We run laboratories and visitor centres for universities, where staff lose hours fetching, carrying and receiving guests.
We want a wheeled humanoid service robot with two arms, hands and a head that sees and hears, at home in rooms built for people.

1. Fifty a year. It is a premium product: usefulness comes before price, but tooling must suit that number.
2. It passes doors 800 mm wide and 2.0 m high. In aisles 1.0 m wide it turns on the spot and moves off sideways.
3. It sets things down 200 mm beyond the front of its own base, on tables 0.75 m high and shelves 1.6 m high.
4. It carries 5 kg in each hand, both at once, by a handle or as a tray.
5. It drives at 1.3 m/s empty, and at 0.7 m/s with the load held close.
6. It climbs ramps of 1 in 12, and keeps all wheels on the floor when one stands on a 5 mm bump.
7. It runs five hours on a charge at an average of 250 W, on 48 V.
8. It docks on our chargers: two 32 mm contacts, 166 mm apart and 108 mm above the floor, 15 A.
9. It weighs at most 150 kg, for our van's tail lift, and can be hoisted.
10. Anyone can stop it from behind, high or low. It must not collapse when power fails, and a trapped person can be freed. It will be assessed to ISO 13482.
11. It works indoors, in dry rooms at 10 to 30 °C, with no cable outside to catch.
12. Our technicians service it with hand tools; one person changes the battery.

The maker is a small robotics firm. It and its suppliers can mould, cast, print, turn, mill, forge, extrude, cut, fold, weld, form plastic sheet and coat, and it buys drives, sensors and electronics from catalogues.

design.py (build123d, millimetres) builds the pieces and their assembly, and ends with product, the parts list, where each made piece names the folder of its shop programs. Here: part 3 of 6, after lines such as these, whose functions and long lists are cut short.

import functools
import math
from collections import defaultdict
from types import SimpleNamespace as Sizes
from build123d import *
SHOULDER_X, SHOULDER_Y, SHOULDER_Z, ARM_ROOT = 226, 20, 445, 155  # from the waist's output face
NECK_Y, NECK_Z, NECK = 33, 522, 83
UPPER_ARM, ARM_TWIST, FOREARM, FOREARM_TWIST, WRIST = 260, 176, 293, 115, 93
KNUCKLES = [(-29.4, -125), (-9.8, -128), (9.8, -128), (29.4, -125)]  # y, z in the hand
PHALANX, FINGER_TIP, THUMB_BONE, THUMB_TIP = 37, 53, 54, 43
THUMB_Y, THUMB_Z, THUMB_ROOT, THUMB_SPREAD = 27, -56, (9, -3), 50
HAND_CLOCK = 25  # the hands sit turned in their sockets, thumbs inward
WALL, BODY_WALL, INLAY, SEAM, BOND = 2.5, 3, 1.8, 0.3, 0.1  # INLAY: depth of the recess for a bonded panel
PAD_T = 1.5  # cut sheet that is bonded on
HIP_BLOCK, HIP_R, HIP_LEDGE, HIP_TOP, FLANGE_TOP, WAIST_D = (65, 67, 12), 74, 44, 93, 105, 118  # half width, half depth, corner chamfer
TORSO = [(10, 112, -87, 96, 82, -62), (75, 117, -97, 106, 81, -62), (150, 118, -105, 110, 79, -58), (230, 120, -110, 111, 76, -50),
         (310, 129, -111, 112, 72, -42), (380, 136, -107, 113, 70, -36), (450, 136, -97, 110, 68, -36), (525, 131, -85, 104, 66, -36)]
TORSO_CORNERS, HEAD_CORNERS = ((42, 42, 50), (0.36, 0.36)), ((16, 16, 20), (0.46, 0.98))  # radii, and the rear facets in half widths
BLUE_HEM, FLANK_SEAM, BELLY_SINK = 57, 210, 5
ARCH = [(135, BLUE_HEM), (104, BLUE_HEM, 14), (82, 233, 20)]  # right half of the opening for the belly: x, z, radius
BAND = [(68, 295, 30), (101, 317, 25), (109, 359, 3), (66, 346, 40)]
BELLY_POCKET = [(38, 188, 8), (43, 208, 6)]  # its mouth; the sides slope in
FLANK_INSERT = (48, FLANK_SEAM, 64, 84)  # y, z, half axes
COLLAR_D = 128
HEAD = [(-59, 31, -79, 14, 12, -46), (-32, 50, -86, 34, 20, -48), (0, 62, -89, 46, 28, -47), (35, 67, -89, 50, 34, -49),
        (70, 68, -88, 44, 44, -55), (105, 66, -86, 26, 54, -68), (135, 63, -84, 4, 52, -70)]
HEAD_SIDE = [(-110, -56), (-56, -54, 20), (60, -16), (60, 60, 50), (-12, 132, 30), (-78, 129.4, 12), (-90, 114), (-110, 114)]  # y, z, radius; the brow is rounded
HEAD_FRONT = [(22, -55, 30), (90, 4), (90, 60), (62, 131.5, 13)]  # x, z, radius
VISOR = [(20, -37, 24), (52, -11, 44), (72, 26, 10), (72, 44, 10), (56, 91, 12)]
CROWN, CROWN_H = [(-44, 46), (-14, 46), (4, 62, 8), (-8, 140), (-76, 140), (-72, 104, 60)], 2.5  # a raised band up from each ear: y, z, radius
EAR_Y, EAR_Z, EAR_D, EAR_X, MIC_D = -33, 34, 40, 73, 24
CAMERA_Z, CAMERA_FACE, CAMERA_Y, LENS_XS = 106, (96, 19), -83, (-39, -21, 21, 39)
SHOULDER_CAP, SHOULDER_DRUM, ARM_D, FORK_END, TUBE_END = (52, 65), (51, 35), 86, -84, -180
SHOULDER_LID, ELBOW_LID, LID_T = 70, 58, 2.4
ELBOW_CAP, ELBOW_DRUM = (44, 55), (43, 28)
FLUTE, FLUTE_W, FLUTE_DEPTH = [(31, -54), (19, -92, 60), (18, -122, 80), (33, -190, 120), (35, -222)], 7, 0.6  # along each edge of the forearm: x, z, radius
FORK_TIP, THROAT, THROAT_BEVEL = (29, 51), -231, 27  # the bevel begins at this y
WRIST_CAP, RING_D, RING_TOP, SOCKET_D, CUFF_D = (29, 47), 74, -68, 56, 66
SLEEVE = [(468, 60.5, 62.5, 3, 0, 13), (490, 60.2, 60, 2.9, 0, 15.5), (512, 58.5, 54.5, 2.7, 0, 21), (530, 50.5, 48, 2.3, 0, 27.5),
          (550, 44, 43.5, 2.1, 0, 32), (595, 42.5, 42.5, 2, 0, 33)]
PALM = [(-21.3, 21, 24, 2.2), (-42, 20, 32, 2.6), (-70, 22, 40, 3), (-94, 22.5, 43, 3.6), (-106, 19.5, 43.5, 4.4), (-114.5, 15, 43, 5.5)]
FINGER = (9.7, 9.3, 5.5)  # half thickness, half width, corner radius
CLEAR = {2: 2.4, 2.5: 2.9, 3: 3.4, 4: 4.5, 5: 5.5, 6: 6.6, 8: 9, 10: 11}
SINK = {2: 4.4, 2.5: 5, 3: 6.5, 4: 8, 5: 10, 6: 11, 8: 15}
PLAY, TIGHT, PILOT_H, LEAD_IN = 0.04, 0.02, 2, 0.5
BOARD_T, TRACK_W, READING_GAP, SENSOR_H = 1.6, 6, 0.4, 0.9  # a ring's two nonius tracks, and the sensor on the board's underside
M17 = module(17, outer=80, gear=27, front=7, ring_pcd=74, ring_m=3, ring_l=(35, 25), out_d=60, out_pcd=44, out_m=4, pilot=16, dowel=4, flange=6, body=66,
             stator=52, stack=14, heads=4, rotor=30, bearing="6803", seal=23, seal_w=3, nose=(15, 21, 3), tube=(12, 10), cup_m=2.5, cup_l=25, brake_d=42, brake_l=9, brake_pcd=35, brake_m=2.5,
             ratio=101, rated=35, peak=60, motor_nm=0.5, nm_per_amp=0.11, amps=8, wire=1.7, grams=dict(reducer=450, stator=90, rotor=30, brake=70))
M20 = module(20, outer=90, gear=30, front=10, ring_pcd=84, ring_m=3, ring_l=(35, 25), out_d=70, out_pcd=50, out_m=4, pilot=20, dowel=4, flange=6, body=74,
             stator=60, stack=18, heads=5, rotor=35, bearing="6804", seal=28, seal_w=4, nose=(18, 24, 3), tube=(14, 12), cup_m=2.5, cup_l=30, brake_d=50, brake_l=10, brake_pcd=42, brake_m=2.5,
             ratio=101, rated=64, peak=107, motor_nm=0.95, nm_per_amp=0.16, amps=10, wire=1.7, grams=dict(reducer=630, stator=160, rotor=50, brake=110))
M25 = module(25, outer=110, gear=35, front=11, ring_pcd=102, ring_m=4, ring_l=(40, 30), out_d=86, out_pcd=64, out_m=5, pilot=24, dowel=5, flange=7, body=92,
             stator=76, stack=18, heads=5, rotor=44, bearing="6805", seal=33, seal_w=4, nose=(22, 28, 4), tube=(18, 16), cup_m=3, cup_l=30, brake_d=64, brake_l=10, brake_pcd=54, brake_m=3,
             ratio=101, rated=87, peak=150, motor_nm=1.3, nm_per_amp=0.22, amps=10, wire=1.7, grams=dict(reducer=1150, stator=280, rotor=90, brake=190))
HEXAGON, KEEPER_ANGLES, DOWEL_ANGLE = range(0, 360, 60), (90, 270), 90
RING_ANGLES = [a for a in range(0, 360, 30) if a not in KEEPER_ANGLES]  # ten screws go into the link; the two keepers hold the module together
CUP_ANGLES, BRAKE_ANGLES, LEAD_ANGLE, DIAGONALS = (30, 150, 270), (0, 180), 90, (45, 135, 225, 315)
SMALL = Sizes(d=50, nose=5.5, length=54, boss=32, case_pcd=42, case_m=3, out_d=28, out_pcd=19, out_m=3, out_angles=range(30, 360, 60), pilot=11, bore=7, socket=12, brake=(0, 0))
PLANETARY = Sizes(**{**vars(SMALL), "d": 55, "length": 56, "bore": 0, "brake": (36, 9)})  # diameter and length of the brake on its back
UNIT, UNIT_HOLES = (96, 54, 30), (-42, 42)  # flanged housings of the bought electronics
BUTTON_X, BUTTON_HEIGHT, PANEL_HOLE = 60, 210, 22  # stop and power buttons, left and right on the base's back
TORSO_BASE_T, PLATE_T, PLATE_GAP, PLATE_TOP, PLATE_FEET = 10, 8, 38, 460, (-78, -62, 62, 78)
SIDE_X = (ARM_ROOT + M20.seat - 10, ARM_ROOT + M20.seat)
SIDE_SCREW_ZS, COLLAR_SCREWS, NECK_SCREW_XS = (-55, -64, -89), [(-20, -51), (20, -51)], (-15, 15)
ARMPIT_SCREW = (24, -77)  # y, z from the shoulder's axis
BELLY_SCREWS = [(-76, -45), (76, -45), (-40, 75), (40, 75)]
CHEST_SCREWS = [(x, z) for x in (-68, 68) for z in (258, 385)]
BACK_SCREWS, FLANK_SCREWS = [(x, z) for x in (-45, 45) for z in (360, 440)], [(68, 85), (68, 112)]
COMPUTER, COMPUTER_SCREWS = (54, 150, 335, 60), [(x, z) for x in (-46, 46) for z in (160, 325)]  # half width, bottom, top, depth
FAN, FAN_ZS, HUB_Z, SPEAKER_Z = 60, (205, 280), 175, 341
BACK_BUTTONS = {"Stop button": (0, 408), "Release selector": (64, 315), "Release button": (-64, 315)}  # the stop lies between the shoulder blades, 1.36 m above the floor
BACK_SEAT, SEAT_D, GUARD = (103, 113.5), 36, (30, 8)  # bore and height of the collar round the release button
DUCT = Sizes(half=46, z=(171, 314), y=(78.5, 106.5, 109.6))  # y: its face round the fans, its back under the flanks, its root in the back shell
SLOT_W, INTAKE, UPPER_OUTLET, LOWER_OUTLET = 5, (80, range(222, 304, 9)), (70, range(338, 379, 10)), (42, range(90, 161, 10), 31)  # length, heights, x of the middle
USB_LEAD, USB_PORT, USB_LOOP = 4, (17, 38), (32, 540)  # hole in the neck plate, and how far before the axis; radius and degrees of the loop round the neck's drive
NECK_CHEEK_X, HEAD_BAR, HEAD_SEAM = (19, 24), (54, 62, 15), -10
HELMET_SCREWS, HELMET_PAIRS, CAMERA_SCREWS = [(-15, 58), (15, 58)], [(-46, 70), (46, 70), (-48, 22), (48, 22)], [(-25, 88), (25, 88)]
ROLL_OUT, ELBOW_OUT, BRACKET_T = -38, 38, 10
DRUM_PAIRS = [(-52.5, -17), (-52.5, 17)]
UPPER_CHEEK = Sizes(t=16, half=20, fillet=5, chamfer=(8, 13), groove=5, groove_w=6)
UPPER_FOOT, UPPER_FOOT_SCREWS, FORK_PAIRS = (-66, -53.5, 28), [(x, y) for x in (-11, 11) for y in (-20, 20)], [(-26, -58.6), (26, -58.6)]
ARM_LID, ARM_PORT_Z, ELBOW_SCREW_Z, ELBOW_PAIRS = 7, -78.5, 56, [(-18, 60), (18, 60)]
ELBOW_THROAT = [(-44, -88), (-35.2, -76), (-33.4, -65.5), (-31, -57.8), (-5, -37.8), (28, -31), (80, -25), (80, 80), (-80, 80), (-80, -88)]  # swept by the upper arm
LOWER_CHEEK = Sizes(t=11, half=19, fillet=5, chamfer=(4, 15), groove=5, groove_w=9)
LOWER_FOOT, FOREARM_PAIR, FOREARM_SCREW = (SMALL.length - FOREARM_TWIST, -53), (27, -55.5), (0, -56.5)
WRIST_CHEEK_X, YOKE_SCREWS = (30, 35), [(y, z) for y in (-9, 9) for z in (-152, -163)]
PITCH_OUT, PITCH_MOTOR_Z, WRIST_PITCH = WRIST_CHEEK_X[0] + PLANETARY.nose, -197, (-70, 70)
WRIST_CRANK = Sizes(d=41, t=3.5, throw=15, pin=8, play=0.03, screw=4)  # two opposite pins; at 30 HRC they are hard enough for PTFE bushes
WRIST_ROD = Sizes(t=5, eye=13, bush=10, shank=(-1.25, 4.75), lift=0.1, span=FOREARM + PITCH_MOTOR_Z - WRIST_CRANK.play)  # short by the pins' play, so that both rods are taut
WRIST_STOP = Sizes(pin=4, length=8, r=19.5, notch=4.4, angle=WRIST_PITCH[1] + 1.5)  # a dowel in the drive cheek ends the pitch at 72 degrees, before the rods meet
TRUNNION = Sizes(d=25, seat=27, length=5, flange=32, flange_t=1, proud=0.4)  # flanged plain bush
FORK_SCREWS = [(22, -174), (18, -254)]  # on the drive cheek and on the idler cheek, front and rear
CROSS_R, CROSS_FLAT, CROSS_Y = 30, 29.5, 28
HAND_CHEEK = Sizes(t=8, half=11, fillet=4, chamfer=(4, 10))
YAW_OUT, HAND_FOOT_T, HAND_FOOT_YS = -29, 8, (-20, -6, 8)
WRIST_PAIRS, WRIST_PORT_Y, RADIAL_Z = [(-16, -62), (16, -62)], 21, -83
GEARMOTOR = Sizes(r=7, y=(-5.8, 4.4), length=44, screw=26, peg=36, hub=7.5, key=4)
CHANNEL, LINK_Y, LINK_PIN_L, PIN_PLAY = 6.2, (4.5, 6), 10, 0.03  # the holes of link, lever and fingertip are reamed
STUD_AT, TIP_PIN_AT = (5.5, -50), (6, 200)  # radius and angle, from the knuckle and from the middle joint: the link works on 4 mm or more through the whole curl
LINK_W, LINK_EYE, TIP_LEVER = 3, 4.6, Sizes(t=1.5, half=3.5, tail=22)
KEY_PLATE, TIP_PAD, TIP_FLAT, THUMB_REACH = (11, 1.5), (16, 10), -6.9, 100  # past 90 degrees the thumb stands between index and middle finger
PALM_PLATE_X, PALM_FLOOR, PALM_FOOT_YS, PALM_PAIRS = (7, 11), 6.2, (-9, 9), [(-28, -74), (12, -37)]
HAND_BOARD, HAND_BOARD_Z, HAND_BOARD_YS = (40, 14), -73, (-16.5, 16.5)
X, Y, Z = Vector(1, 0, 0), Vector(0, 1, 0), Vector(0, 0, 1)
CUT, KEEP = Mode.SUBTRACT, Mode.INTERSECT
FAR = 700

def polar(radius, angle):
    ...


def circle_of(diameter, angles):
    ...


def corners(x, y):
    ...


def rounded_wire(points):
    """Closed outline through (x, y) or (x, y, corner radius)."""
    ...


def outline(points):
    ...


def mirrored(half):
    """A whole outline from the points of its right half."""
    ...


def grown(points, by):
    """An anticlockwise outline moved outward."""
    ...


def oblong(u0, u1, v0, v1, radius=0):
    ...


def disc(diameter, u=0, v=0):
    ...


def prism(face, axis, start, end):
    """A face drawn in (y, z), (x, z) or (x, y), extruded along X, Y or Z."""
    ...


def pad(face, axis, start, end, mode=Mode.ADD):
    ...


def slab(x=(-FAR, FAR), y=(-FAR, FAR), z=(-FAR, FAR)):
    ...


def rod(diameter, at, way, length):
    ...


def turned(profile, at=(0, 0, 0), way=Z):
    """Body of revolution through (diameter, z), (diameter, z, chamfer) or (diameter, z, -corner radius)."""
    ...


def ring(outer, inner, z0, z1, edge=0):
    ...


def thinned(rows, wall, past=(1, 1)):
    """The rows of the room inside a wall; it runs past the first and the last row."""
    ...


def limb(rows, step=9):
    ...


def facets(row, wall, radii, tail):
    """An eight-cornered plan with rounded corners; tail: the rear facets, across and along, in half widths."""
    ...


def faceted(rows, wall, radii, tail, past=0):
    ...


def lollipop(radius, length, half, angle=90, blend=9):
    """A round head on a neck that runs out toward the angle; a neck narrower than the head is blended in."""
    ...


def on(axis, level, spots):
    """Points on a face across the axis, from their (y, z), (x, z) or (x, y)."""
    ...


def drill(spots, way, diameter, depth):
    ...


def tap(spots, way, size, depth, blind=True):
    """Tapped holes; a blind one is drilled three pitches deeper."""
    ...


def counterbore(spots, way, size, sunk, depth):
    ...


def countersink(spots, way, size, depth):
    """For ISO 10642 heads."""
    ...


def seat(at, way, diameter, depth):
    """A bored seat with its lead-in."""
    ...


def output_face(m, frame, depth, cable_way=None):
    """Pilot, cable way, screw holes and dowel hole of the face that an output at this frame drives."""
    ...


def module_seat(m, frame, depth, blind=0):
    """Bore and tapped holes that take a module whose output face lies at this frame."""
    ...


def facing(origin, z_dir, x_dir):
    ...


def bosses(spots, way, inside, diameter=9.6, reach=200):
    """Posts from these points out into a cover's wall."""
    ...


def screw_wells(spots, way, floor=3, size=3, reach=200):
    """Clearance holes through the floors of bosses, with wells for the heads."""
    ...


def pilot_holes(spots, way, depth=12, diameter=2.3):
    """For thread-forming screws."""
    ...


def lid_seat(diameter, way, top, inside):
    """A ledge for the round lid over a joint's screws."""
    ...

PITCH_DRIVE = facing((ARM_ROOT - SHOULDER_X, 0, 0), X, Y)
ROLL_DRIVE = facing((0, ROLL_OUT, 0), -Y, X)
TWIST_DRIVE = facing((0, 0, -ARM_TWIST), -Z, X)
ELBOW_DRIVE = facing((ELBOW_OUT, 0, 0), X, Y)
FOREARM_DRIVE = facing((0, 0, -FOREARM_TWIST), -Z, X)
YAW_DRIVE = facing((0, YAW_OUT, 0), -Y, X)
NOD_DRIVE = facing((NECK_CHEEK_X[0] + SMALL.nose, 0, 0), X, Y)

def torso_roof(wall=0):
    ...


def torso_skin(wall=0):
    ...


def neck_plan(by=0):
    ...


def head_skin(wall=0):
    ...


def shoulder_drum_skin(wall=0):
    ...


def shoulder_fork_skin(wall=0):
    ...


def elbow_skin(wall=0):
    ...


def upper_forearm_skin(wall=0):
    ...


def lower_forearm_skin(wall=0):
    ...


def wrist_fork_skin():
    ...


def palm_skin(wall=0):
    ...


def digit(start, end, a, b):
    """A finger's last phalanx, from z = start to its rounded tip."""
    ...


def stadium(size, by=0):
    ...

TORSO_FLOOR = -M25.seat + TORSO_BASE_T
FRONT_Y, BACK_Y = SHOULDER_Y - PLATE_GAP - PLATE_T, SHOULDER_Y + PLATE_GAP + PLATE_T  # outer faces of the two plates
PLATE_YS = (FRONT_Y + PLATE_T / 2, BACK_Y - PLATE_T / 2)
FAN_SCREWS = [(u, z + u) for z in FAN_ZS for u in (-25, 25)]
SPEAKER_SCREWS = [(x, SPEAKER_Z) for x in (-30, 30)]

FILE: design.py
def torso_plate(front):
    face = FRONT_Y if front else BACK_Y - PLATE_T
    with BuildPart() as plate:
        pad(outline(mirrored([(54, 132, 20), (54, TORSO_FLOOR), (85, TORSO_FLOOR), (80, 290, 30), (SIDE_X[0], 345), (SIDE_X[0], PLATE_TOP)])), Y, face, face + PLATE_T)
        pad(oblong(-32, 32, 352, 436, 12), Y, face, face + PLATE_T, CUT)
        if front:
            pad(oblong(-50, 50, 215, 290, 12), Y, face, face + PLATE_T, CUT)
            drill(on(Y, face, CHEST_SCREWS), Y, CLEAR[3], PLATE_T)
            tap(on(Y, face, [(x, HUB_Z) for x in UNIT_HOLES]), Y, 4, PLATE_T, blind=False)
        else:
            drill(on(Y, face, [(0, z) for z in FAN_ZS]), Y, FAN - 4, PLATE_T)
            drill(on(Y, face, CHEST_SCREWS), Y, 12, PLATE_T)  # for the driver
            drill(on(Y, face, COMPUTER_SCREWS), Y, CLEAR[4], PLATE_T)
            tap(on(Y, face, [*BACK_SCREWS, *FAN_SCREWS, *SPEAKER_SCREWS, *[(side * x, z) for x, z in FLANK_SCREWS for side in (-1, 1)]]), Y, 4, PLATE_T, blind=False)
        middle = face + PLATE_T / 2
        tap(on(Z, TORSO_FLOOR, [(x, middle) for x in PLATE_FEET]), Z, 4, 9)
        tap(on(Z, PLATE_TOP, [(x, middle) for x in NECK_SCREW_XS]), -Z, 4, 11)
        for side in (-1, 1):
            tap(on(X, side * SIDE_X[0], [(middle, SHOULDER_Z + z) for z in SIDE_SCREW_ZS]), X * -side, 4, 9)
    return plate.part


def make_torso_front_plate():
    return torso_plate(True)


def make_torso_back_plate():
    return torso_plate(False)


def make_shoulder_plate():
    thickness, reach = SIDE_X[1] - SIDE_X[0], PLATE_GAP + PLATE_T / 2
    with BuildPart() as plate:
        pad(lollipop(48, 96, 48, -90), X, *SIDE_X)
        module_seat(M20, Pos(SHOULDER_X, 0, 0) * PITCH_DRIVE, thickness)
        drill(on(X, SIDE_X[0], [(y, z) for y in (-reach, reach) for z in SIDE_SCREW_ZS]), X, CLEAR[4], thickness)
        drill(on(X, SIDE_X[0], COLLAR_SCREWS), X, CLEAR[3], thickness)
        tap(on(X, SIDE_X[0], mirrored([ARMPIT_SCREW])), X, 4, thickness, blind=False)
    return plate.part


def make_shoulder_collar():
    start, bore = SIDE_X[1], M20.outer + 3
    with BuildPart() as collar:
        add(turned([(bore, start), (COLLAR_D, start), (COLLAR_D, 136, -5), (104, 150, -8), (99, ARM_ROOT - 0.5, -2), (bore, ARM_ROOT - 0.5), (bore, 150),
                    (COLLAR_D - 5, 134), (COLLAR_D - 5, start + 2), (bore + 4, start + 2), (bore + 4, start + 5), (bore, start + 5)], way=X))
        add([rod(8, p, X, 13) for p in on(X, start, COLLAR_SCREWS)])
        pilot_holes(on(X, start, COLLAR_SCREWS), X, 11)
    return collar.part


def make_computer():
    half, bottom, top, depth = COMPUTER
    face = BACK_Y - PLATE_T
    with BuildPart() as computer:
        pad(oblong(-half, half, bottom, top, 5), Y, face - depth, face)
        for x in range(-32, 33, 8):  # fins
            pad(oblong(x - 2.5, x + 2.5, bottom - 1, top + 1), Y, face - 14, face, CUT)
        for x in (-36, -12, 12, 36):  # keyed sockets
            pad(oblong(x - 8, x + 8, face - 46, face - 34), Z, top - 8, top, CUT)
        drill(on(Y, face, COMPUTER_SCREWS), -Y, 4, 10)
    return computer.part


def make_fan():
    with BuildPart() as fan:
        pad(oblong(-FAN / 2, FAN / 2, -FAN / 2, FAN / 2, 4), Z, 0, 15)
        for angle in range(0, 360, 60):
            add(Solid.revolve(oblong(12, FAN / 2 - 2, -1, 16).moved(Plane.XZ.location), 48, Axis.Z).rotate(Axis.Z, angle), mode=CUT)
        add([ring(d + 1.6, d - 1.6, 13.4, 15) for d in (34, 46)])  # finger guard
        drill(on(Z, 0, corners(25, 25)), Z, CLEAR[4], 15)
    return fan.part


def make_speaker():
    with BuildPart() as speaker:
        pad(stadium((72, 20)), Z, 0, 3)
        add(turned([(0, 0), (48, 0), (48, 22), (44, 22), (14, 15), (8, 17), (0, 17)]))
        drill(on(Z, 0, [(x, 0) for x, _ in SPEAKER_SCREWS]), Z, CLEAR[4], 3)
    return speaker.part


def arch(by=0):
    return prism(outline(grown(mirrored([(ARCH[0][0], -10), *ARCH]), by)), Y, -200, -20)


def band(by=0):
    return prism(outline(grown(mirrored(BAND), by)), Y, -200, -30)


def flank_oval(side, by=0):
    y, z, a, b = FLANK_INSERT
    return prism(Face(Wire.make_ellipse(a + by, b + by, Plane((y, z, 0)))), X, *sorted((side * (78 - by), side * 200)))


@functools.cache
def torso_shell():
    with BuildPart() as shell:
        add(torso_skin() - torso_skin(BODY_WALL))
        add(slab(z=(-FAR, BLUE_HEM - 0.01)), mode=CUT)
        add(arch(), mode=CUT)
    return shell.part


def upper_shell(side):
    with BuildPart() as shell:
        add(torso_shell() & slab(y=(SHOULDER_Y + side * SEAM / 2, side * FAR), z=(FLANK_SEAM + SEAM, FAR)))
        pad(neck_plan(5 + BOND), Z, 440, 600, CUT)
        for way in (-1, 1):
            add(flank_oval(way, 4 + SEAM), mode=CUT)
            drill([Vector(way * (SIDE_X[1] - 0.5), SHOULDER_Y, SHOULDER_Z)], X * way, COLLAR_D + 1, 40)
    return shell.part


def make_chest_shell():
    spots = on(Y, FRONT_Y, CHEST_SCREWS)
    with BuildPart() as chest:
        add(upper_shell(-1))
        bosses(spots, -Y, torso_skin(2.4), 10)
        pilot_holes(spots, -Y)
        add(band(9) - torso_skin(1), mode=CUT)  # the bevel round the band is a step
        add(band(SEAM) - torso_skin(INLAY), mode=CUT)
    return chest.part


def armpit(side, x=SIDE_X[1]):
    return [Vector(side * x, SHOULDER_Y + ARMPIT_SCREW[0], SHOULDER_Z + ARMPIT_SCREW[1])]


def slots(length, heights, x=0):
    return [prism(stadium((length, SLOT_W)).moved(Pos(x, z)), Y, 100, 130) for z in heights]


def fan_duct():
    """Shuts both fans in behind the intake slots, so that they draw only the room's air."""
    half, (low, high), (face, back, root), step = DUCT.half, DUCT.z, DUCT.y, FLANK_SEAM + SEAM + 0.5
    section = lambda by, end: outline([(face + by, low + by), (back - by, low + by), (back - by, step + by), (end, step + by), (end, high - by), (face + by, high - by)])
    mouths = [prism(oblong(-FAN / 2 - 0.5, FAN / 2 + 0.5, z - FAN / 2 - 0.5, z + FAN / 2 + 0.5, 4), Y, face, face + WALL) for z in FAN_ZS]
    return prism(section(0, root), X, -half, half).cut(prism(section(WALL, root + 1), X, WALL - half, half - WALL), *mouths)


def make_back_shell():
    with BuildPart() as back:
        add(upper_shell(1))
        for spots, way in ((armpit(1), X), (armpit(-1), -X), (on(Y, BACK_Y, BACK_SCREWS), Y)):
            bosses(spots, way, torso_skin(2.4), 12.4)
            screw_wells(spots, way, 4, 4)
        add(fan_duct())
        add(slots(*INTAKE) + slots(*UPPER_OUTLET), mode=CUT)  # the speaker sounds through the outlet
        seats = on(Y, BACK_SEAT[0], BACK_BUTTONS.values())
        add([rod(SEAT_D, p, Y, BACK_SEAT[1] - BACK_SEAT[0]) for p in seats])
        pad(disc(SEAT_D, *BACK_BUTTONS["Release button"]) - disc(GUARD[0], *BACK_BUTTONS["Release button"]), Y, BACK_SEAT[1], BACK_SEAT[1] + GUARD[1])
        drill(seats, Y, PANEL_HOLE + 0.5, BACK_SEAT[1] - BACK_SEAT[0])
    return back.part


def flank(side):
    # The blue shell is parted at the waist to fit the printer
    spots = on(Y, BACK_Y, FLANK_SCREWS)
    with BuildPart() as shell:
        add(torso_shell() & slab(x=(SEAM / 2, FAR), z=(0, FLANK_SEAM)).fuse(flank_oval(1, 4)))
        bosses(spots, Y, torso_skin(2.4), 13)
        screw_wells(spots, Y, 4, 4)
        add(flank_oval(1, SEAM) - torso_skin(INLAY), mode=CUT)
        add(slots(*LOWER_OUTLET), mode=CUT)  # for the air from the foot of the computer's fins
        if side < 0:
            mirror(about=Plane.YZ, mode=Mode.REPLACE)
    return shell.part


def make_flank_left():
    return flank(1)


def make_flank_right():
    return flank(-1)


def flank_insert(side):
    with BuildPart() as insert:
        add((torso_skin(0.3) & flank_oval(side)) - torso_skin(INLAY - BOND))
    return insert.part


def make_flank_insert_left():
    return flank_insert(1)


def make_flank_insert_right():
    return flank_insert(-1)


def make_chest_band():
    with BuildPart() as insert:
        add((torso_skin(0.3) & band()) - torso_skin(INLAY - BOND))
    return insert.part


def belly(side):
    bottom, spots = TORSO[0][0], on(Z, -M25.seat, [p for p in BELLY_SCREWS if p[1] * side > 0])
    pocket = lambda by: Solid.make_loft([rounded_wire(grown(mirrored(BELLY_POCKET), by + flare)).moved(Plane.XZ.offset(-y).location) for flare, y in ((-4, -93 + by), (4, -113 + by))], ruled=True)
    room = torso_skin(BELLY_SINK + 3) & slab(z=(bottom + 4, 400))
    hem = Solid.make_loft([facets((bottom + z, *TORSO[0][1:]), BELLY_SINK + sunk, *TORSO_CORNERS) for z, sunk in ((0.5, 6), (4, 1.4), (12, -3))])
    with BuildPart() as shell:
        add(torso_skin(BELLY_SINK) & slab(y=(side * SEAM / 2, side * FAR), z=(bottom + 1, ARCH[-1][1] + 8 if side < 0 else BLUE_HEM + 12)))
        add(slab(z=(0, bottom + 11)) - hem, mode=CUT)
        add(room - pocket(3) if side < 0 else room, mode=CUT)
        if side < 0:
            add(pocket(0), mode=CUT)
            add(slab(y=(-45, 10), z=(BLUE_HEM + 12, FAR)), mode=CUT)
        drill([Vector()], Z, WAIST_D + 2, 20)
        add([rod(10, p, -Z, p.Z - bottom - 2) for p in spots])
        pilot_holes(spots, -Z)
    return shell.part


def make_belly_front():
    return belly(-1)


def make_belly_rear():
    return belly(1)


def make_belly_trim():
    """Black trim in the gap round the belly."""
    inner = [(ARCH[1][0] - 4, 0), (ARCH[1][0] - 4, BLUE_HEM), (ARCH[2][0] - 4, ARCH[2][1] - 10, 24)]
    with BuildPart() as trim:
        add((torso_skin(2.5) & arch(-SEAM)) - torso_skin(BELLY_SINK - BOND))
        pad(outline(mirrored(inner)), Y, -200, 0, CUT)
        add(slab(z=(-FAR, BLUE_HEM + 12)), mode=CUT)
    return trim.part


def neck_trim(side):
    """Parted like the shells, so that each half comes off with its own."""
    with BuildPart() as trim:
        add(prism(neck_plan(5) - neck_plan(0.5), Z, 440, 600) & torso_roof(-1))
        add(torso_roof(7), mode=CUT)
        add(slab(y=(SHOULDER_Y + side * SEAM / 2, side * FAR)), mode=KEEP)
    return trim.part


def make_neck_trim_front():
    return neck_trim(-1)


def make_neck_trim_rear():
    return neck_trim(1)


# ================================================================ neck and head
def make_neck_plate():
    top = NECK_Z - SMALL.length
    with BuildPart() as plate:
        pad(neck_plan(), Z, PLATE_TOP, top)
        drill(on(Z, top, [(x, y) for x in NECK_SCREW_XS for y in PLATE_YS]), -Z, CLEAR[4], top - PLATE_TOP)
        drill(on(Z, top, [(x, NECK_Y + y) for x, y in circle_of(SMALL.case_pcd, DIAGONALS)]), -Z, CLEAR[SMALL.case_m], top - PLATE_TOP)
        drill([Vector(0, NECK_Y, top)], -Z, 30, top - PLATE_TOP)
        drill([Vector(0, NECK_Y - USB_PORT[1], top)], -Z, USB_PORT[0], top - PLATE_TOP)  # its bush passes a USB-C plug
    return plate.part


def sleeve_skin(wall=0):
    return limb(thinned(SLEEVE, wall))

def make_neck_sleeve():
    with BuildPart() as sleeve:
        add(sleeve_skin() - sleeve_skin(WALL))
    return sleeve.part


def case_seat(frame, depth):
    """Bore and screw holes for the front of a small actuator whose output face lies at this frame."""
    face, way = frame * Pos(0, 0, -SMALL.nose), Plane(frame).z_dir
    seat(face.position, way, SMALL.boss, depth)
    drill([(face * Pos(*p)).position for p in circle_of(SMALL.case_pcd, DIAGONALS)], way, CLEAR[SMALL.case_m], depth)


def make_neck_bracket():
    with BuildPart() as bracket:
        pad(lollipop(26, NECK, 13, -90), X, *NECK_CHEEK_X)
        pad(oblong(-13, NECK_CHEEK_X[1], -13, 13), Z, -NECK, 7 - NECK)
        output_face(SMALL, Pos(0, 0, -NECK), 7)
        case_seat(NOD_DRIVE, NECK_CHEEK_X[1] - NECK_CHEEK_X[0])
        drill(on(X, NECK_CHEEK_X[1], circle_of(SMALL.case_pcd, DIAGONALS)), -X, SINK[3], 2)
    return bracket.part


def make_head_bracket():
    (low, high, half), face = HEAD_BAR, NOD_DRIVE.position.X
    with BuildPart() as bracket:
        pad(lollipop(half, high, half), X, face, face + 6)
        pad(oblong(-24, face + 6, -half, half), Z, low, high)
        output_face(SMALL, NOD_DRIVE, 6)
        tap(on(Y, half, HELMET_SCREWS), -Y, 3, 9)
    return bracket.part


def visor_plan(by=0):
    ears = [rod(EAR_D + 1 - 2 * by, (-FAR, EAR_Y, EAR_Z), X, 2 * FAR)]
    return prism(outline(grown(mirrored(VISOR), by)), Y, -200, EAR_Y - 6 + by).cut(*ears)


def helmet(side):
    crown = faceted(HEAD, -CROWN_H, *HEAD_CORNERS) & prism(outline(HEAD_SIDE) & outline(CROWN), X, -100, 100)
    with BuildPart() as shell:
        add(head_skin())
        add((crown & prism(outline(mirrored([(x + CROWN_H, *rest) for x, *rest in HEAD_FRONT])), Y, -120, 120)) - visor_plan(2))
        for way in (-1, 1):
            add(turned([(0, 58), (EAR_D, 58), (EAR_D, EAR_X, -4), (MIC_D + 2 * BOND, EAR_X), (MIC_D + 2 * BOND, EAR_X - 4), (0, EAR_X - 4)], (0, EAR_Y, EAR_Z), X * way))
        add(head_skin(BODY_WALL), mode=CUT)
        drill([Vector(0, 0, -80)], Z, 94, 76)  # neck
        add(rod(92, (0, 0, -90), Z, 68).rotate(Axis.X, -20), mode=CUT)  # room to look down
        add(slab(y=(HEAD_SEAM, side * FAR)), mode=KEEP)
    return shell.part


def make_helmet_front():
    pairs, posts = on(Y, HEAD_SEAM, HELMET_PAIRS), on(Y, CAMERA_Y + 18, CAMERA_SCREWS)
    with BuildPart() as shell:
        add(helmet(-1))
        bosses(pairs + posts, -Y, head_skin(2.5), 8)
        pilot_holes(pairs + posts, -Y, 11)
        add(visor_plan(SEAM) - head_skin(INLAY), mode=CUT)
        pad(stadium(CAMERA_FACE, SEAM).moved(Pos(0, CAMERA_Z)), Y, -200, CAMERA_Y + 20, CUT)
        drill([Vector(-FAR, EAR_Y, EAR_Z)], X, 6, 2 * FAR)  # microphone leads
    return shell.part


def make_helmet_rear():
    pairs, seats = on(Y, HEAD_SEAM, HELMET_PAIRS), on(Y, HEAD_BAR[2], HELMET_SCREWS)
    with BuildPart() as shell:
        add(helmet(1))
        bosses(pairs + seats, Y, head_skin(2.5))
        screw_wells(pairs + seats, Y)
    return shell.part


def make_visor():
    with BuildPart() as visor:
        add((head_skin(0.3) & visor_plan()) - head_skin(INLAY - BOND))
    return visor.part


def make_camera():
    with BuildPart() as camera:
        pad(stadium(CAMERA_FACE).moved(Pos(0, CAMERA_Z)), Y, CAMERA_Y, CAMERA_Y + 22)
        for x, z in CAMERA_SCREWS:  # lugs
            pad(oblong(x - 5, x + 5, z - 5, CAMERA_Z, 2), Y, CAMERA_Y + 18, CAMERA_Y + 21)
        drill(on(Y, CAMERA_Y + 18, CAMERA_SCREWS), Y, CLEAR[3], 3)
        pad(stadium((8.4, 2.6)).moved(Pos(0, CAMERA_Z)), Y, CAMERA_Y + 16, CAMERA_Y + 22, CUT)  # USB-C socket
        add([turned([(0, 0), (12, 0), (9, 1.5), (5, 1.5), (4, 3), (0, 3)], p, Y) for p in on(Y, CAMERA_Y, [(x, CAMERA_Z) for x in LENS_XS])], mode=CUT)
    return camera.part


def make_microphone():
    with BuildPart() as microphone:
        add(turned([(0, 0), (MIC_D, 0), (MIC_D, 4), (14, 4.8), (0, 4.8)]))
    return microphone.part


# ================================================================ arm: left and right share every piece
def knee_section(c, inner, way, low, high, toe, by=0):
    """Through a cheek and its foot, with a fillet inside the corner and a chamfer outside. The cheek's thickness lies this way from its inner face."""
    across, along = c.chamfer
    points = [(inner + way * u, *rest) for u, *rest in [(0, -40), (0, high, c.fillet), (way * (toe - inner), high), (way * (toe - inner), low), (c.t - across, low), (c.t, low + along), (c.t, -40)]]
    return outline(grown(points if way > 0 else points[::-1], by))


def make_shoulder_bracket():
    # From the pitch output to the roll module
    root, face = ARM_ROOT - SHOULDER_X, ROLL_OUT - M20.seat
    with BuildPart() as bracket:
        pad(lollipop(M20.outer / 2, -root, 27, 180), Y, face, face + BRACKET_T)
        pad(oblong(-30, 30, -27, 27), X, root, root + 10)
        pad(oblong(root + 10, -46, -9.5, 9.5, 5.5), Y, face, face + BRACKET_T, CUT)  # cable
        output_face(M20, PITCH_DRIVE, 12)
        module_seat(M20, ROLL_DRIVE, BRACKET_T)
        drill(on(Y, face, DRUM_PAIRS), Y, CLEAR[3], BRACKET_T)
    return bracket.part


def shoulder_drum(side):
    face = ROLL_OUT - M20.seat
    spots = on(Y, face + BRACKET_T * (side > 0), DRUM_PAIRS)
    with BuildPart() as drum:
        add(shoulder_drum_skin() - shoulder_drum_skin(WALL))
        add(slab(y=(side * BOND, side * FAR)), mode=KEEP)
        bosses(spots, Y * side, shoulder_drum_skin(1), 8.4)
        if side > 0:
            screw_wells(spots, Y)
        else:
            pilot_holes(spots, -Y)
    return drum.part


def make_shoulder_drum_front():
    return shoulder_drum(-1)


def make_shoulder_drum_rear():
    return shoulder_drum(1)


def make_upper_cheek():
    # From the roll output to the upper arm
    (low, high, back), c = UPPER_FOOT, UPPER_CHEEK
    face = ROLL_OUT - c.t
    with BuildPart() as part:
        pad(lollipop(33, 40, c.half, -90), Y, face, ROLL_OUT)
        pad(knee_section(c, ROLL_OUT, -1, low, high, back), X, -c.half, c.half)
        output_face(M20, ROLL_DRIVE, c.t)
        drill(on(Y, face, circle_of(M20.out_pcd, M20.out_angles)), Y, SINK[M20.out_m], M20.out_m)
        pad(oblong(-c.groove_w / 2, c.groove_w / 2, -FAR, 0), Y, face, face + c.groove, CUT)  # cable
        seat((0, 0, low), Z, M20.pilot, high - low)
        counterbore(on(Z, high, UPPER_FOOT_SCREWS), -Z, 4, 4, high - low)
        tap([Vector(0, back, (low + high) / 2)], -Y, 3, 9)
    return part.part


def make_upper_arm():
    top, face = UPPER_FOOT[0], -ARM_TWIST - M17.seat
    with BuildPart() as tube:
        add(turned([(M20.pilot - PLAY, top + PILOT_H, LEAD_IN), (M20.pilot - PLAY, top), (72, top, LEAD_IN), (72, FORK_END - SEAM), (ARM_D, FORK_END - SEAM, LEAD_IN),
                    (ARM_D, TUBE_END, LEAD_IN), (M17.outer + 0.6, TUBE_END, LEAD_IN), (M17.outer + 0.6, face), (M17.body, face, LEAD_IN), (M17.body, top - ARM_LID), (12, top - ARM_LID), (12, top + PILOT_H)]))
        tap(on(Z, top, UPPER_FOOT_SCREWS), -Z, 4, ARM_LID, blind=False)
        tap(on(Z, face, circle_of(M17.ring_pcd, RING_ANGLES)), Z, M17.ring_m, 11)
        drill([Vector(0, -40, ARM_PORT_Z)], Y, 10, 10)  # cable
    return tube.part


def shoulder_fork(side):
    pairs, cap = on(Y, 0, FORK_PAIRS), SHOULDER_CAP[1]
    with BuildPart() as cover:
        add(shoulder_fork_skin() - shoulder_fork_skin(WALL))
        add(slab(y=(0, side * FAR)), mode=KEEP)
        bosses(pairs, Y * side, shoulder_fork_skin(1))
        if side > 0:
            foot = [Vector(0, UPPER_FOOT[2], sum(UPPER_FOOT[:2]) / 2)]
            bosses(foot, Y, shoulder_fork_skin(1), 8.6)
            screw_wells(pairs + foot, Y)
        else:
            pilot_holes(pairs, -Y)
        add(slab(y=(-SHOULDER_DRUM[1] - 1, SHOULDER_DRUM[1] + 1), z=(-SHOULDER_CAP[0] - 1, FAR)), mode=CUT)
        lid_seat(SHOULDER_LID, Y * side, cap, shoulder_fork_skin(1))
    return cover.part


def make_lid(diameter):
    with BuildPart() as lid:
        add(turned([(0, 0), (diameter, 0), (diameter, LID_T - 1, -0.4), (0.6 * diameter, LID_T, -150), (0, LID_T)]))
    return lid.part


def make_shoulder_fork_front():
    return shoulder_fork(-1)


def make_shoulder_fork_rear():
    return shoulder_fork(1)


def make_elbow_bracket():
    # From the twist output to the elbow module
    top, half, x = UPPER_ARM - ARM_TWIST, 22, BRACKET_T / 2
    with BuildPart() as bracket:
        pad(lollipop(M17.outer / 2, top, half), X, -x, x)
        pad(oblong(-27, 27, -half, half), Z, top - 9, top)
        pad(oblong(-8, 8, 44, top - 10, 5.5), X, -x, x, CUT)  # cable
        output_face(M17, Pos(0, 0, UPPER_ARM) * TWIST_DRIVE, 9, (8, 18))
        module_seat(M17, ELBOW_DRIVE, BRACKET_T)
        tap([Vector(0, half, ELBOW_SCREW_Z)], -Y, 3, 9)
    return bracket.part


def elbow_cover(side):
    pairs = on(Y, 0, ELBOW_PAIRS)
    with BuildPart() as cover:
        add(elbow_skin() - elbow_skin(WALL))
        add(slab(y=(0, side * FAR)), mode=KEEP)
        bosses(pairs, Y * side, elbow_skin(1), 8.4)
        if side > 0:
            spot = [Vector(0, 22, ELBOW_SCREW_Z)]
            bosses(spot, Y, elbow_skin(1))
            screw_wells(pairs + spot, Y, 2.5)
        else:
            pilot_holes(pairs, -Y)
    return cover.part


def make_elbow_cover_front():
    return elbow_cover(-1)


def make_elbow_cover_rear():
    return elbow_cover(1)


FOREARM_SEAT = ELBOW_OUT + LOWER_CHEEK.t - LOWER_CHEEK.groove  # the cover's boss stands in the groove


def make_forearm_cheek():
    # From the elbow output to the twist actuator
    (low, high), c = LOWER_FOOT, LOWER_CHEEK
    back = ELBOW_OUT + c.t
    with BuildPart() as part:
        pad(lollipop(29, 40, c.half, -90), X, ELBOW_OUT, back)
        pad(knee_section(c, ELBOW_OUT, 1, low, high, -20), Y, -c.half, c.half)
        output_face(M17, ELBOW_DRIVE, c.t)
        drill(on(X, back, circle_of(M17.out_pcd, M17.out_angles)), -X, SINK[M17.out_m], M17.out_m)
        pad(oblong(-c.groove_w / 2, c.groove_w / 2, -FAR, 0), X, FOREARM_SEAT, back, CUT)
        pad(oblong(-c.groove_w / 2, c.groove_w / 2, high + c.fillet + 0.5, 0, 4.4), X, ELBOW_OUT, back, CUT)  # cable
        drill([Vector(0, 0, low)], Z, 24, high - low)
        drill(on(Z, low, circle_of(SMALL.case_pcd, DIAGONALS)), Z, CLEAR[SMALL.case_m], high - low)
        tap(on(X, FOREARM_SEAT, [FOREARM_SCREW]), -X, 3, 8)
    return part.part


def flutes():
    stripe = lambda way: outline([*((way * (x - FLUTE_W / 2), *rest) for x, *rest in FLUTE), *((way * (x + FLUTE_W / 2), *rest) for x, *rest in FLUTE[::-1])])
    return [prism(stripe(way), Y, -60, 60) for way in (-1, 1)]


def upper_forearm(side):
    pair, gap = on(X, 0, [FOREARM_PAIR]), ELBOW_DRUM[1] + 0.8
    drum = 2 * ELBOW_DRUM[0] + 2
    throat = lambda by: prism(outline(grown(ELBOW_THROAT, by)) + disc(drum + 2 * by), X, -gap - by, gap + by)  # deeper in front, for the full bend
    with BuildPart() as cover:
        add(upper_forearm_skin() - throat(0))
        add([flute - upper_forearm_skin(FLUTE_DEPTH) for flute in flutes()], mode=CUT)
        add(upper_forearm_skin(WALL) - (throat(2) - rod(drum, (-FAR, 0, 0), X, 2 * FAR)), mode=CUT)
        right = lambda by: slab(x=(-FAR, 0)).fuse(slab((-1, gap + 3), (-20 - by, 20 + by), (LOWER_FOOT[1], -20)))  # with the throat's floor beside the cheek
        add(right(SEAM * (side > 0)), mode=KEEP if side < 0 else CUT)  # parted in the middle to close round the joint
        bosses(pair, X * side, upper_forearm_skin(1))
        if side > 0:
            spot = on(X, FOREARM_SEAT, [FOREARM_SCREW])
            bosses(spot, X, upper_forearm_skin(1), 8.6)
            screw_wells(pair + spot, X)
        else:
            pilot_holes(pair, -X)
        lid_seat(ELBOW_LID, X * side, ELBOW_CAP[1], upper_forearm_skin(1))
    return cover.part


def make_elbow_fork_left():
    return upper_forearm(1)


def make_elbow_fork_right():
    return upper_forearm(-1)


def make_wrist_yoke():
    x, top = WRIST_CHEEK_X[0], -FOREARM_TWIST
    with BuildPart() as yoke:
        pad(outline(mirrored([(15, top - 8, 4.5), (21, -142, 4.5), (21, -168), (x, -168), (x, -140), (20, top)])), Y, -15, 15)
        output_face(SMALL, FOREARM_DRIVE, 8)
        for side in (-1, 1):
            tap(on(X, side * x, YOKE_SCREWS), X * -side, 4, x - 21, blind=False)
    return yoke.part


PITCH_MOTOR_SCREWS = [(y, PITCH_MOTOR_Z + z) for y, z in circle_of(PLANETARY.case_pcd, DIAGONALS)]


def wrist_cheek(driven):
    inner, outer = WRIST_CHEEK_X
    with BuildPart() as plate:
        pad(outline(mirrored([(19.5, -FOREARM - 20.5, 19), (27.5, -205, 60), (27.5, -168, 12), (14, -146, 3)])), X, inner, outer)
        drill([Vector(inner, 0, -FOREARM)], X, TRUNNION.flange + 1, TRUNNION.flange_t - TRUNNION.proud)
        seat((inner + TRUNNION.flange_t - TRUNNION.proud, 0, -FOREARM), X, TRUNNION.seat, outer - inner)
        drill(on(X, inner, YOKE_SCREWS), X, CLEAR[4], outer - inner)
        tap(on(X, inner, mirrored([FORK_SCREWS[not driven]])), X, 3, outer - inner, blind=False)
        if driven:
            case_seat(facing((PITCH_OUT, 0, PITCH_MOTOR_Z), X, Y), outer - inner)
            countersink(on(X, outer, PITCH_MOTOR_SCREWS), -X, PLANETARY.case_m, outer - inner)
            drill([Vector(inner, 0, WRIST_STOP.r - FOREARM)], X, WRIST_STOP.pin, outer - inner)
        else:
            pad(oblong(-6, 6, -236, -169, 5.9), X, inner, outer, CUT)  # cable
            mirror(about=Plane.YZ, mode=Mode.REPLACE)
    return plate.part


def make_wrist_drive_cheek():
    return wrist_cheek(True)


def make_wrist_idler_cheek():
    return wrist_cheek(False)


CRANK_PINS, CRANK_TOP = circle_of(2 * WRIST_CRANK.throw, (0, 180)), WRIST_CRANK.t + WRIST_ROD.t + 2 * WRIST_ROD.lift


def make_wrist_crank():
    # One on the pitch actuator and one on the cross; their two rods carry the torque as a couple
    c, stop = WRIST_CRANK, WRIST_STOP
    with BuildPart() as crank:
        with BuildSketch():
            Circle(c.d / 2)
            SlotArc(Edge.make_circle(stop.r, start_angle=90 - stop.angle, end_angle=90 + stop.angle), stop.notch, mode=CUT)
        extrude(amount=c.t)
        add([rod(c.pin - c.play, p, Z, CRANK_TOP) for p in on(Z, 0, CRANK_PINS)])
        seat((0, 0, 0), Z, PLANETARY.pilot, c.t)
        countersink(on(Z, c.t, circle_of(PLANETARY.out_pcd, PLANETARY.out_angles)), -Z, PLANETARY.out_m, c.t)
        tap(on(Z, CRANK_TOP, CRANK_PINS), -Z, c.screw, CRANK_TOP, blind=False)
    return crank.part


def make_wrist_rod():
    # Its shank lies outward of its eyes, to pass the other rod's eye at the range's ends. There 5 kg in the hand put 950 N on it, 24 MPa in its bushes
    r = WRIST_ROD
    eyes = [(0, 0), (r.span, 0)]
    with BuildPart() as link:
        with BuildSketch() as plan:
            add([*(disc(r.eye, *p) for p in eyes), oblong(0, r.span, *r.shank)])
            fillet([v for v in plan.vertices() if round(v.Y, 2) in r.shank], 3.5)
        extrude(amount=r.t)
        drill(on(Z, 0, eyes), Z, r.bush, r.t)
    return link.part


def make_rod_bush():
    with BuildPart() as bush:
        add(ring(WRIST_ROD.bush + 2.5 * TIGHT, WRIST_CRANK.pin, 0, WRIST_ROD.t, 0.3))
    return bush.part


def make_rod_screw():
    # ISO 7380-2 M4 x 8; its flange keeps a rod on its pin
    with BuildPart() as screw:
        add(turned([(0, -8), (4, -8, 0.5), (4, 0), (9.4, 0), (9.4, 0.8), (7.2, 0.9), (3.4, 2.2), (0, 2.2)]))
        pad(outline(circle_of(2.9, HEXAGON)), Z, 0.8, 3, CUT)
    return screw.part


def make_trunnion_bush():
    t, fit = TRUNNION, TRUNNION.seat + 2.5 * TIGHT
    with BuildPart() as bush:
        add(turned([(t.d, 0, 0.3), (t.flange, 0), (t.flange, t.flange_t), (fit, t.flange_t), (fit, t.length, 0.3), (t.d, t.length)]))
    return bush.part


def make_wrist_cross():
    """Holds the yaw actuator between the trunnions of the pitch axis."""
    wall, a = YAW_OUT + PLANETARY.nose, PLANETARY
    with BuildPart() as cross:
        pad(oblong(-CROSS_FLAT, CROSS_FLAT, -CROSS_R, CROSS_R, 12), Y, -CROSS_Y, CROSS_Y)
        for side in (-1, 1):
            add(turned([(0, CROSS_FLAT), (TRUNNION.d - PLAY, CROSS_FLAT), (TRUNNION.d - PLAY, PITCH_OUT, 0.3), (0, PITCH_OUT)], way=X * side))
        add(rod(a.pilot - PLAY, (PITCH_OUT, 0, 0), X, PILOT_H))
        seat((0, CROSS_Y, 0), -Y, a.d + 0.4, CROSS_Y - wall)
        case_seat(YAW_DRIVE, wall + CROSS_Y)
        drill(on(Y, -CROSS_Y, circle_of(a.case_pcd, DIAGONALS)), Y, SINK[3], 2)
        tap(on(X, PITCH_OUT, circle_of(a.out_pcd, a.out_angles)), -X, 3, 5.5)
        drill([Vector(-PITCH_OUT, 0, 0)], X, 12, 14)  # cable
    return cross.part


def lower_forearm(side):
    inner, outer = WRIST_CHEEK_X
    section = lambda by, y, rise: oblong(-inner - by, inner + by, -FAR, THROAT + by + rise, 8 + by).outer_wire().moved(Plane.XZ.offset(-side * y).location)
    slot = lambda by: Solid.make_loft([section(by, y, rise) for y, rise in ((-45, 0), (THROAT_BEVEL - by / 2, 0), (THROAT_BEVEL + 14 - by / 2, 16))], ruled=True)
    with BuildPart() as cover:
        add(lower_forearm_skin() - slot(0))
        add([flute - lower_forearm_skin(FLUTE_DEPTH) for flute in flutes()], mode=CUT)
        add(lower_forearm_skin(WALL) - (slot(WALL) & slab(x=(SEAM - inner, inner - SEAM))), mode=CUT)
        add(slab(y=(0, side * FAR)), mode=KEEP)
        for way, (y, z) in zip((1, -1), FORK_SCREWS):
            spot = [Vector(way * outer, side * y, z)]
            bosses(spot, X * way, lower_forearm_skin(1), 8.4)
            screw_wells(spot, X * way)
    return cover.part


def make_wrist_fork_front():
    return lower_forearm(-1)


def make_wrist_fork_rear():
    return lower_forearm(1)


def hand_cheek_body(by=0):
    c = HAND_CHEEK
    plate = prism(lollipop(14 + by, 40, c.half + by, -90, 9 - by), Y, YAW_OUT - c.t - by, YAW_OUT + by)
    return plate.fuse(prism(knee_section(c, YAW_OUT, -1, RING_TOP, RING_TOP + HAND_FOOT_T, 15, by), X, -c.half - by, c.half + by))


def make_hand_cheek():
    # From the yaw output to the wrist ring
    with BuildPart() as part:
        add(hand_cheek_body())
        output_face(PLANETARY, YAW_DRIVE, HAND_CHEEK.t)
        drill(on(Z, RING_TOP, [(0, y) for y in HAND_FOOT_YS]), Z, CLEAR[4], HAND_FOOT_T)
    return part.part


def wrist_cap(side):
    pairs, gap = on(Y, 0, WRIST_PAIRS), CROSS_Y + 1.2
    with BuildPart() as cover:
        add(wrist_fork_skin())
        pad(oblong(-gap, gap, -51, FAR, 9), X, -FAR, FAR, CUT)
        rear = lambda by: slab(y=(0, FAR)).fuse(slab((-HAND_CHEEK.half - by, HAND_CHEEK.half + by), (YAW_OUT + 0.4 - 10 * by, 1), (-FAR, -30)))  # with a tongue over the cheek's foot
        add(rear(0.2 * (side < 0)), mode=KEEP if side > 0 else CUT)
        add(hand_cheek_body(0.2), mode=CUT)
        pad(oblong(-4, 4, YAW_OUT, 13), Z, RING_TOP, RING_TOP + HAND_FOOT_T + 4.5, CUT)  # screw heads
        drill([Vector(0, side * CROSS_Y, 0)], Y * side, *((27, 13) if side < 0 else (PLANETARY.brake[0] + 4, 14.5)))  # over the screws; over the brake and its lead
        if side > 0:
            pad(outline([(WRIST_PORT_Y - 5, RING_TOP - 1), (WRIST_PORT_Y + 6, RING_TOP - 1), (39, -46, 10), (42.5, 0), (32, 0), (32, -48, 6), (WRIST_PORT_Y - 5, -60)]), X, -3, 3, CUT)  # cable
            screw_wells(pairs, Y)
        else:
            pilot_holes(pairs, -Y)
    return cover.part


def make_wrist_cap_front():
    return wrist_cap(-1)


def make_wrist_cap_rear():
    return wrist_cap(1)


def make_wrist_ring():
    """Socket for the hand."""
    with BuildPart() as socket:
        add(turned([(0, RING_TOP), (RING_D, RING_TOP, 1), (RING_D, -WRIST, 1), (SOCKET_D, -WRIST, LEAD_IN), (SOCKET_D, RING_TOP - 8), (0, RING_TOP - 8)]))
        tap(on(Z, RING_TOP, [(0, y) for y in HAND_FOOT_YS]), -Z, 4, 8, blind=False)
        drill([Vector(0, WRIST_PORT_Y, RING_TOP)], -Z, 8, 8)
        for side in (-1, 1):
            counterbore([Vector(0, side * RING_D / 2, RADIAL_Z)], Y * -side, 4, 5, 12)
    return socket.part


# ================================================================ hand: the back faces +x, the fingers point to -z
CUFF_END = PALM[0][0] + SEAM
STUD, TIP_PIN = polar(*STUD_AT), polar(*TIP_PIN_AT)  # (x, z)
LINK_LENGTH = math.dist(STUD, (TIP_PIN[0], TIP_PIN[1] - PHALANX))
BUTTON_ANGLE, BUTTON_Z = -112, -8


def make_hand_cuff():
    with BuildPart() as cuff:
        add(turned([(42, 16, 3), (SOCKET_D - PLAY, 16, 1), (SOCKET_D - PLAY, 0), (CUFF_D, 0, LEAD_IN), (CUFF_D, -16, 1.5), (SOCKET_D, -16), (SOCKET_D, CUFF_END, 1),
                    (8, CUFF_END), (8, CUFF_END + 6), (42, CUFF_END + 6)]))
        drill(on(Z, CUFF_END, circle_of(2 * PALM_FOOT_YS[1], [a + b for a in (90, 270) for b in (-HAND_CLOCK, HAND_CLOCK)])), Z, CLEAR[4], 6)
        for side in (-1, 1):
            tap([Vector(0, side * SOCKET_D / 2, RADIAL_Z + WRIST)], Y * -side, 4, 9, blind=False)
        for angle, diameter in ((BUTTON_ANGLE, 7), (-89, 2), (-81, 2), (-73, 2), (-55, 4.2)):
            way = Vector(*polar(1, angle))
            drill([way * (CUFF_D / 2) + Z * BUTTON_Z], -way, diameter, 14)
    return cuff.part


def make_hand_button():
    with BuildPart() as button:
        add(turned([(0, -9), (7 - PLAY, -9), (7 - PLAY, 0, 0.4), (0, 0)]))
    return button.part


def motor_frames(thumb):
    """The four finger gearmotors and the one that swings the thumb, which lies toward thumb = -1 or +1 in y."""
    return [Pos(0, y, z) for y, z in KNUCKLES] + [Pos(0, thumb * THUMB_Y, THUMB_Z) * Rot(90 * thumb, 0, 0)]


MOTOR_MIDDLE = sum(GEARMOTOR.y) / 2


def make_palm_frame():
    # Drilled for a left and a right hand
    frames, thickness = motor_frames(1) + motor_frames(-1)[-1:], PALM_PLATE_X[1] - PALM_PLATE_X[0]
    spots = lambda z: [(f * Pos(GEARMOTOR.r, MOTOR_MIDDLE, z)).position for f in frames]
    with BuildPart() as frame:
        pad(outline(mirrored([(36, -109, 3), (36, -76, 10), (16, -62, 7), (17, -36, 6), (14, -30, 7), (14, CUFF_END)])), X, *PALM_PLATE_X)
        pad(oblong(-7, PALM_PLATE_X[1], -14, 14), Z, CUFF_END - 7, CUFF_END)
        tap(on(Z, CUFF_END, [(0, y) for y in PALM_FOOT_YS]), -Z, 4, 7, blind=False)
        drill([Vector(0, 0, CUFF_END)], -Z, 8, 7)
        drill(spots(GEARMOTOR.screw - 4), X, CLEAR[2.5], thickness)
        drill(spots(GEARMOTOR.peg), X, 2.1, thickness)
        drill(on(X, PALM_PLATE_X[0], [(side * y, z) for y, z in PALM_PAIRS for side in (-1, 1)]), X, CLEAR[2.5], thickness)
        tap(on(X, PALM_PLATE_X[0], [(y, HAND_BOARD_Z) for y in HAND_BOARD_YS]), X, 2, thickness, blind=False)
    return frame.part


def make_hand_board():
    with BuildPart() as board:
        pad(oblong(-HAND_BOARD[0] / 2, HAND_BOARD[0] / 2, -HAND_BOARD[1] / 2, HAND_BOARD[1] / 2, 1), Z, 0, BOARD_T)
        drill(on(Z, 0, [(x, 0) for x in HAND_BOARD_YS]), Z, 2.2, BOARD_T)
    return board.part


def palm_shell(side, thumb):
    spots = on(X, PALM_PLATE_X[side > 0], PALM_PAIRS)
    sweep = turned([(0, 11), (30, 11), (90, -14), (90, -58), (18, -24), (0, -24)], (0, THUMB_Y, THUMB_Z))
    sweep &= prism(outline([(12.5, THUMB_Y - 10), (12.5, 100), (-60, 100), (-60, THUMB_Y - 24), (-4, THUMB_Y - 13), (-4, THUMB_Y - 10)]), Z, -FAR, FAR)
    with BuildPart() as shell:
        add(palm_skin() - palm_skin(2 if side > 0 else 2.8))
        add(slab(x=(side * BOND, side * FAR)), mode=KEEP)
        bosses(spots, X * side, palm_skin(1), 8.4)
        add(sweep, mode=CUT)
        if side > 0:
            pilot_holes(spots, X, 6.6, 1.7)
        else:
            screw_wells(spots, -X, PALM_FLOOR, 2.5)
        if thumb < 0:
            mirror(about=Plane.XZ, mode=Mode.REPLACE)
    return shell.part


def make_hand_back_left():
    return palm_shell(1, -1)


def make_hand_back_right():
    return palm_shell(1, 1)


def make_palm_left():
    return palm_shell(-1, -1)


def make_palm_right():
    return palm_shell(-1, 1)


def make_gearmotor_case():
    g = GEARMOTOR
    with BuildPart() as case:
        pad(lollipop(g.r, g.length, g.r), Y, *g.y)
        drill([Vector(0, g.y[0], 0)], Y, g.hub + 0.06, g.y[1] - g.y[0])
        add(rod(2, (STUD[0], g.y[1], STUD[1]), Y, CHANNEL - 0.2 - g.y[1]))  # stud for the link
        add(rod(2, (g.r, MOTOR_MIDDLE, g.peg), X, 1.2))
        drill([Vector(g.r, MOTOR_MIDDLE, g.screw - 4)], -X, 2.5, 6)
    return case.part


def make_gearmotor_hub():
    with BuildPart() as hub:
        add(rod(GEARMOTOR.hub, (0, GEARMOTOR.y[0], 0), Y, GEARMOTOR.y[1] - GEARMOTOR.y[0]))
        keyway(Y, -TIGHT)
    return hub.part


def keyway(axis, play):
    half = GEARMOTOR.key / 2 + play / 2
    pad(oblong(-half, half, -half, half), axis, -20, 20, CUT)


def key_plate_plan(by=0):
    half = KEY_PLATE[0] / 2 + by
    return oblong(-half, half, -half, half, 1.5 + by)


def key_seats(axis):
    """The key's hole, and a pocket for a key plate inside each cheek."""
    keyway(axis, 2 * BOND)
    pad(key_plate_plan(BOND), axis, -CHANNEL - KEY_PLATE[1], CHANNEL + KEY_PLATE[1], CUT)


def make_key_plate():
    # Spreads the key's torque into the nylon
    with BuildPart() as plate:
        pad(key_plate_plan(), Z, 0, KEY_PLATE[1])
        keyway(Z, PLAY)
    return plate.part


def make_knuckle_key():
    half = GEARMOTOR.key / 2
    with BuildPart() as key:
        pad(oblong(-half, half, -half, half), Y, -9, 9)
    return key.part


def make_phalanx():
    """Inner phalanx: a channel that holds the link, closed by its pad."""
    a, b, corner = FINGER
    with BuildPart() as bone:
        pad(oblong(-a, a, -PHALANX - a, a, a), Y, -b, b)
        fillet(bone.faces().filter_by(Axis.Y).edges(), corner - 1.5)
        pad(outline([(-FAR, 20), (20, 20), (20, 2), (7.9, 2), (7.9, -PHALANX - 2), (20, -PHALANX - 2), (20, -60), (-FAR, -60)]), Y, -CHANNEL, CHANNEL, CUT)
        pad(oblong(-FAR, PAD_T - a, 12 - PHALANX, -12), Y, -FAR, FAR, CUT)
        key_seats(Y)
        drill([Vector(0, -b, -PHALANX)], Y, 3 + PLAY, 2 * b)
    return bone.part


def make_finger_pad():
    with BuildPart() as rubber:
        pad(oblong(-7.5, 7.5, -6.2, 6.2, 1.5), Z, 0, PAD_T)
    return rubber.part


def make_tip_pad():
    with BuildPart() as rubber:
        pad(oblong(-TIP_PAD[1] / 2, TIP_PAD[1] / 2, -TIP_PAD[0] / 2, TIP_PAD[0] / 2, 3), Z, 0, PAD_T)
    return rubber.part


def tip_flat(length):
    """Seat of the rubber on a tip of this length."""
    pad(oblong(-FAR, TIP_FLAT, -FAR, TIP_PAD[0] + 8.5 - length), Y, -FAR, FAR, CUT)


def make_fingertip():
    (a, b, _), lever = FINGER, TIP_LEVER
    face = GEARMOTOR.y[1] - lever.t - BOND
    with BuildPart() as tip:
        add(digit(-3, -FINGER_TIP, a - 0.2, b - 0.1))
        drill([Vector(0, -20, 0)], Y, 2 * a + 0.8, 40)
        pad(oblong(-FAR, 0, -a - 0.4, FAR), Y, -FAR, FAR, CUT)
        pad(lollipop(GEARMOTOR.r, 14, GEARMOTOR.r, -90) + disc(LINK_EYE, *TIP_PIN), Y, GEARMOTOR.y[0], face)
        pad(oblong(-lever.half - BOND, lever.half + BOND, -lever.tail - BOND, 0), Y, face, GEARMOTOR.y[1] + BOND, CUT)  # for the lever's tail
        add(prism(oblong(-20, 20, -20, 20) - oblong(-8.3, 8.3, -8.1, 8.1, 5.6), Z, -26.8, -26), mode=CUT)  # the last joint is only a crease
        tip_flat(FINGER_TIP)
        drill([Vector(0, -20, 0)], Y, 3 + PIN_PLAY, 40)
        drill([Vector(TIP_PIN[0], LINK_Y[1], TIP_PIN[1])], -Y, 2 + 2 * BOND, LINK_PIN_L + BOND)
    return tip.part
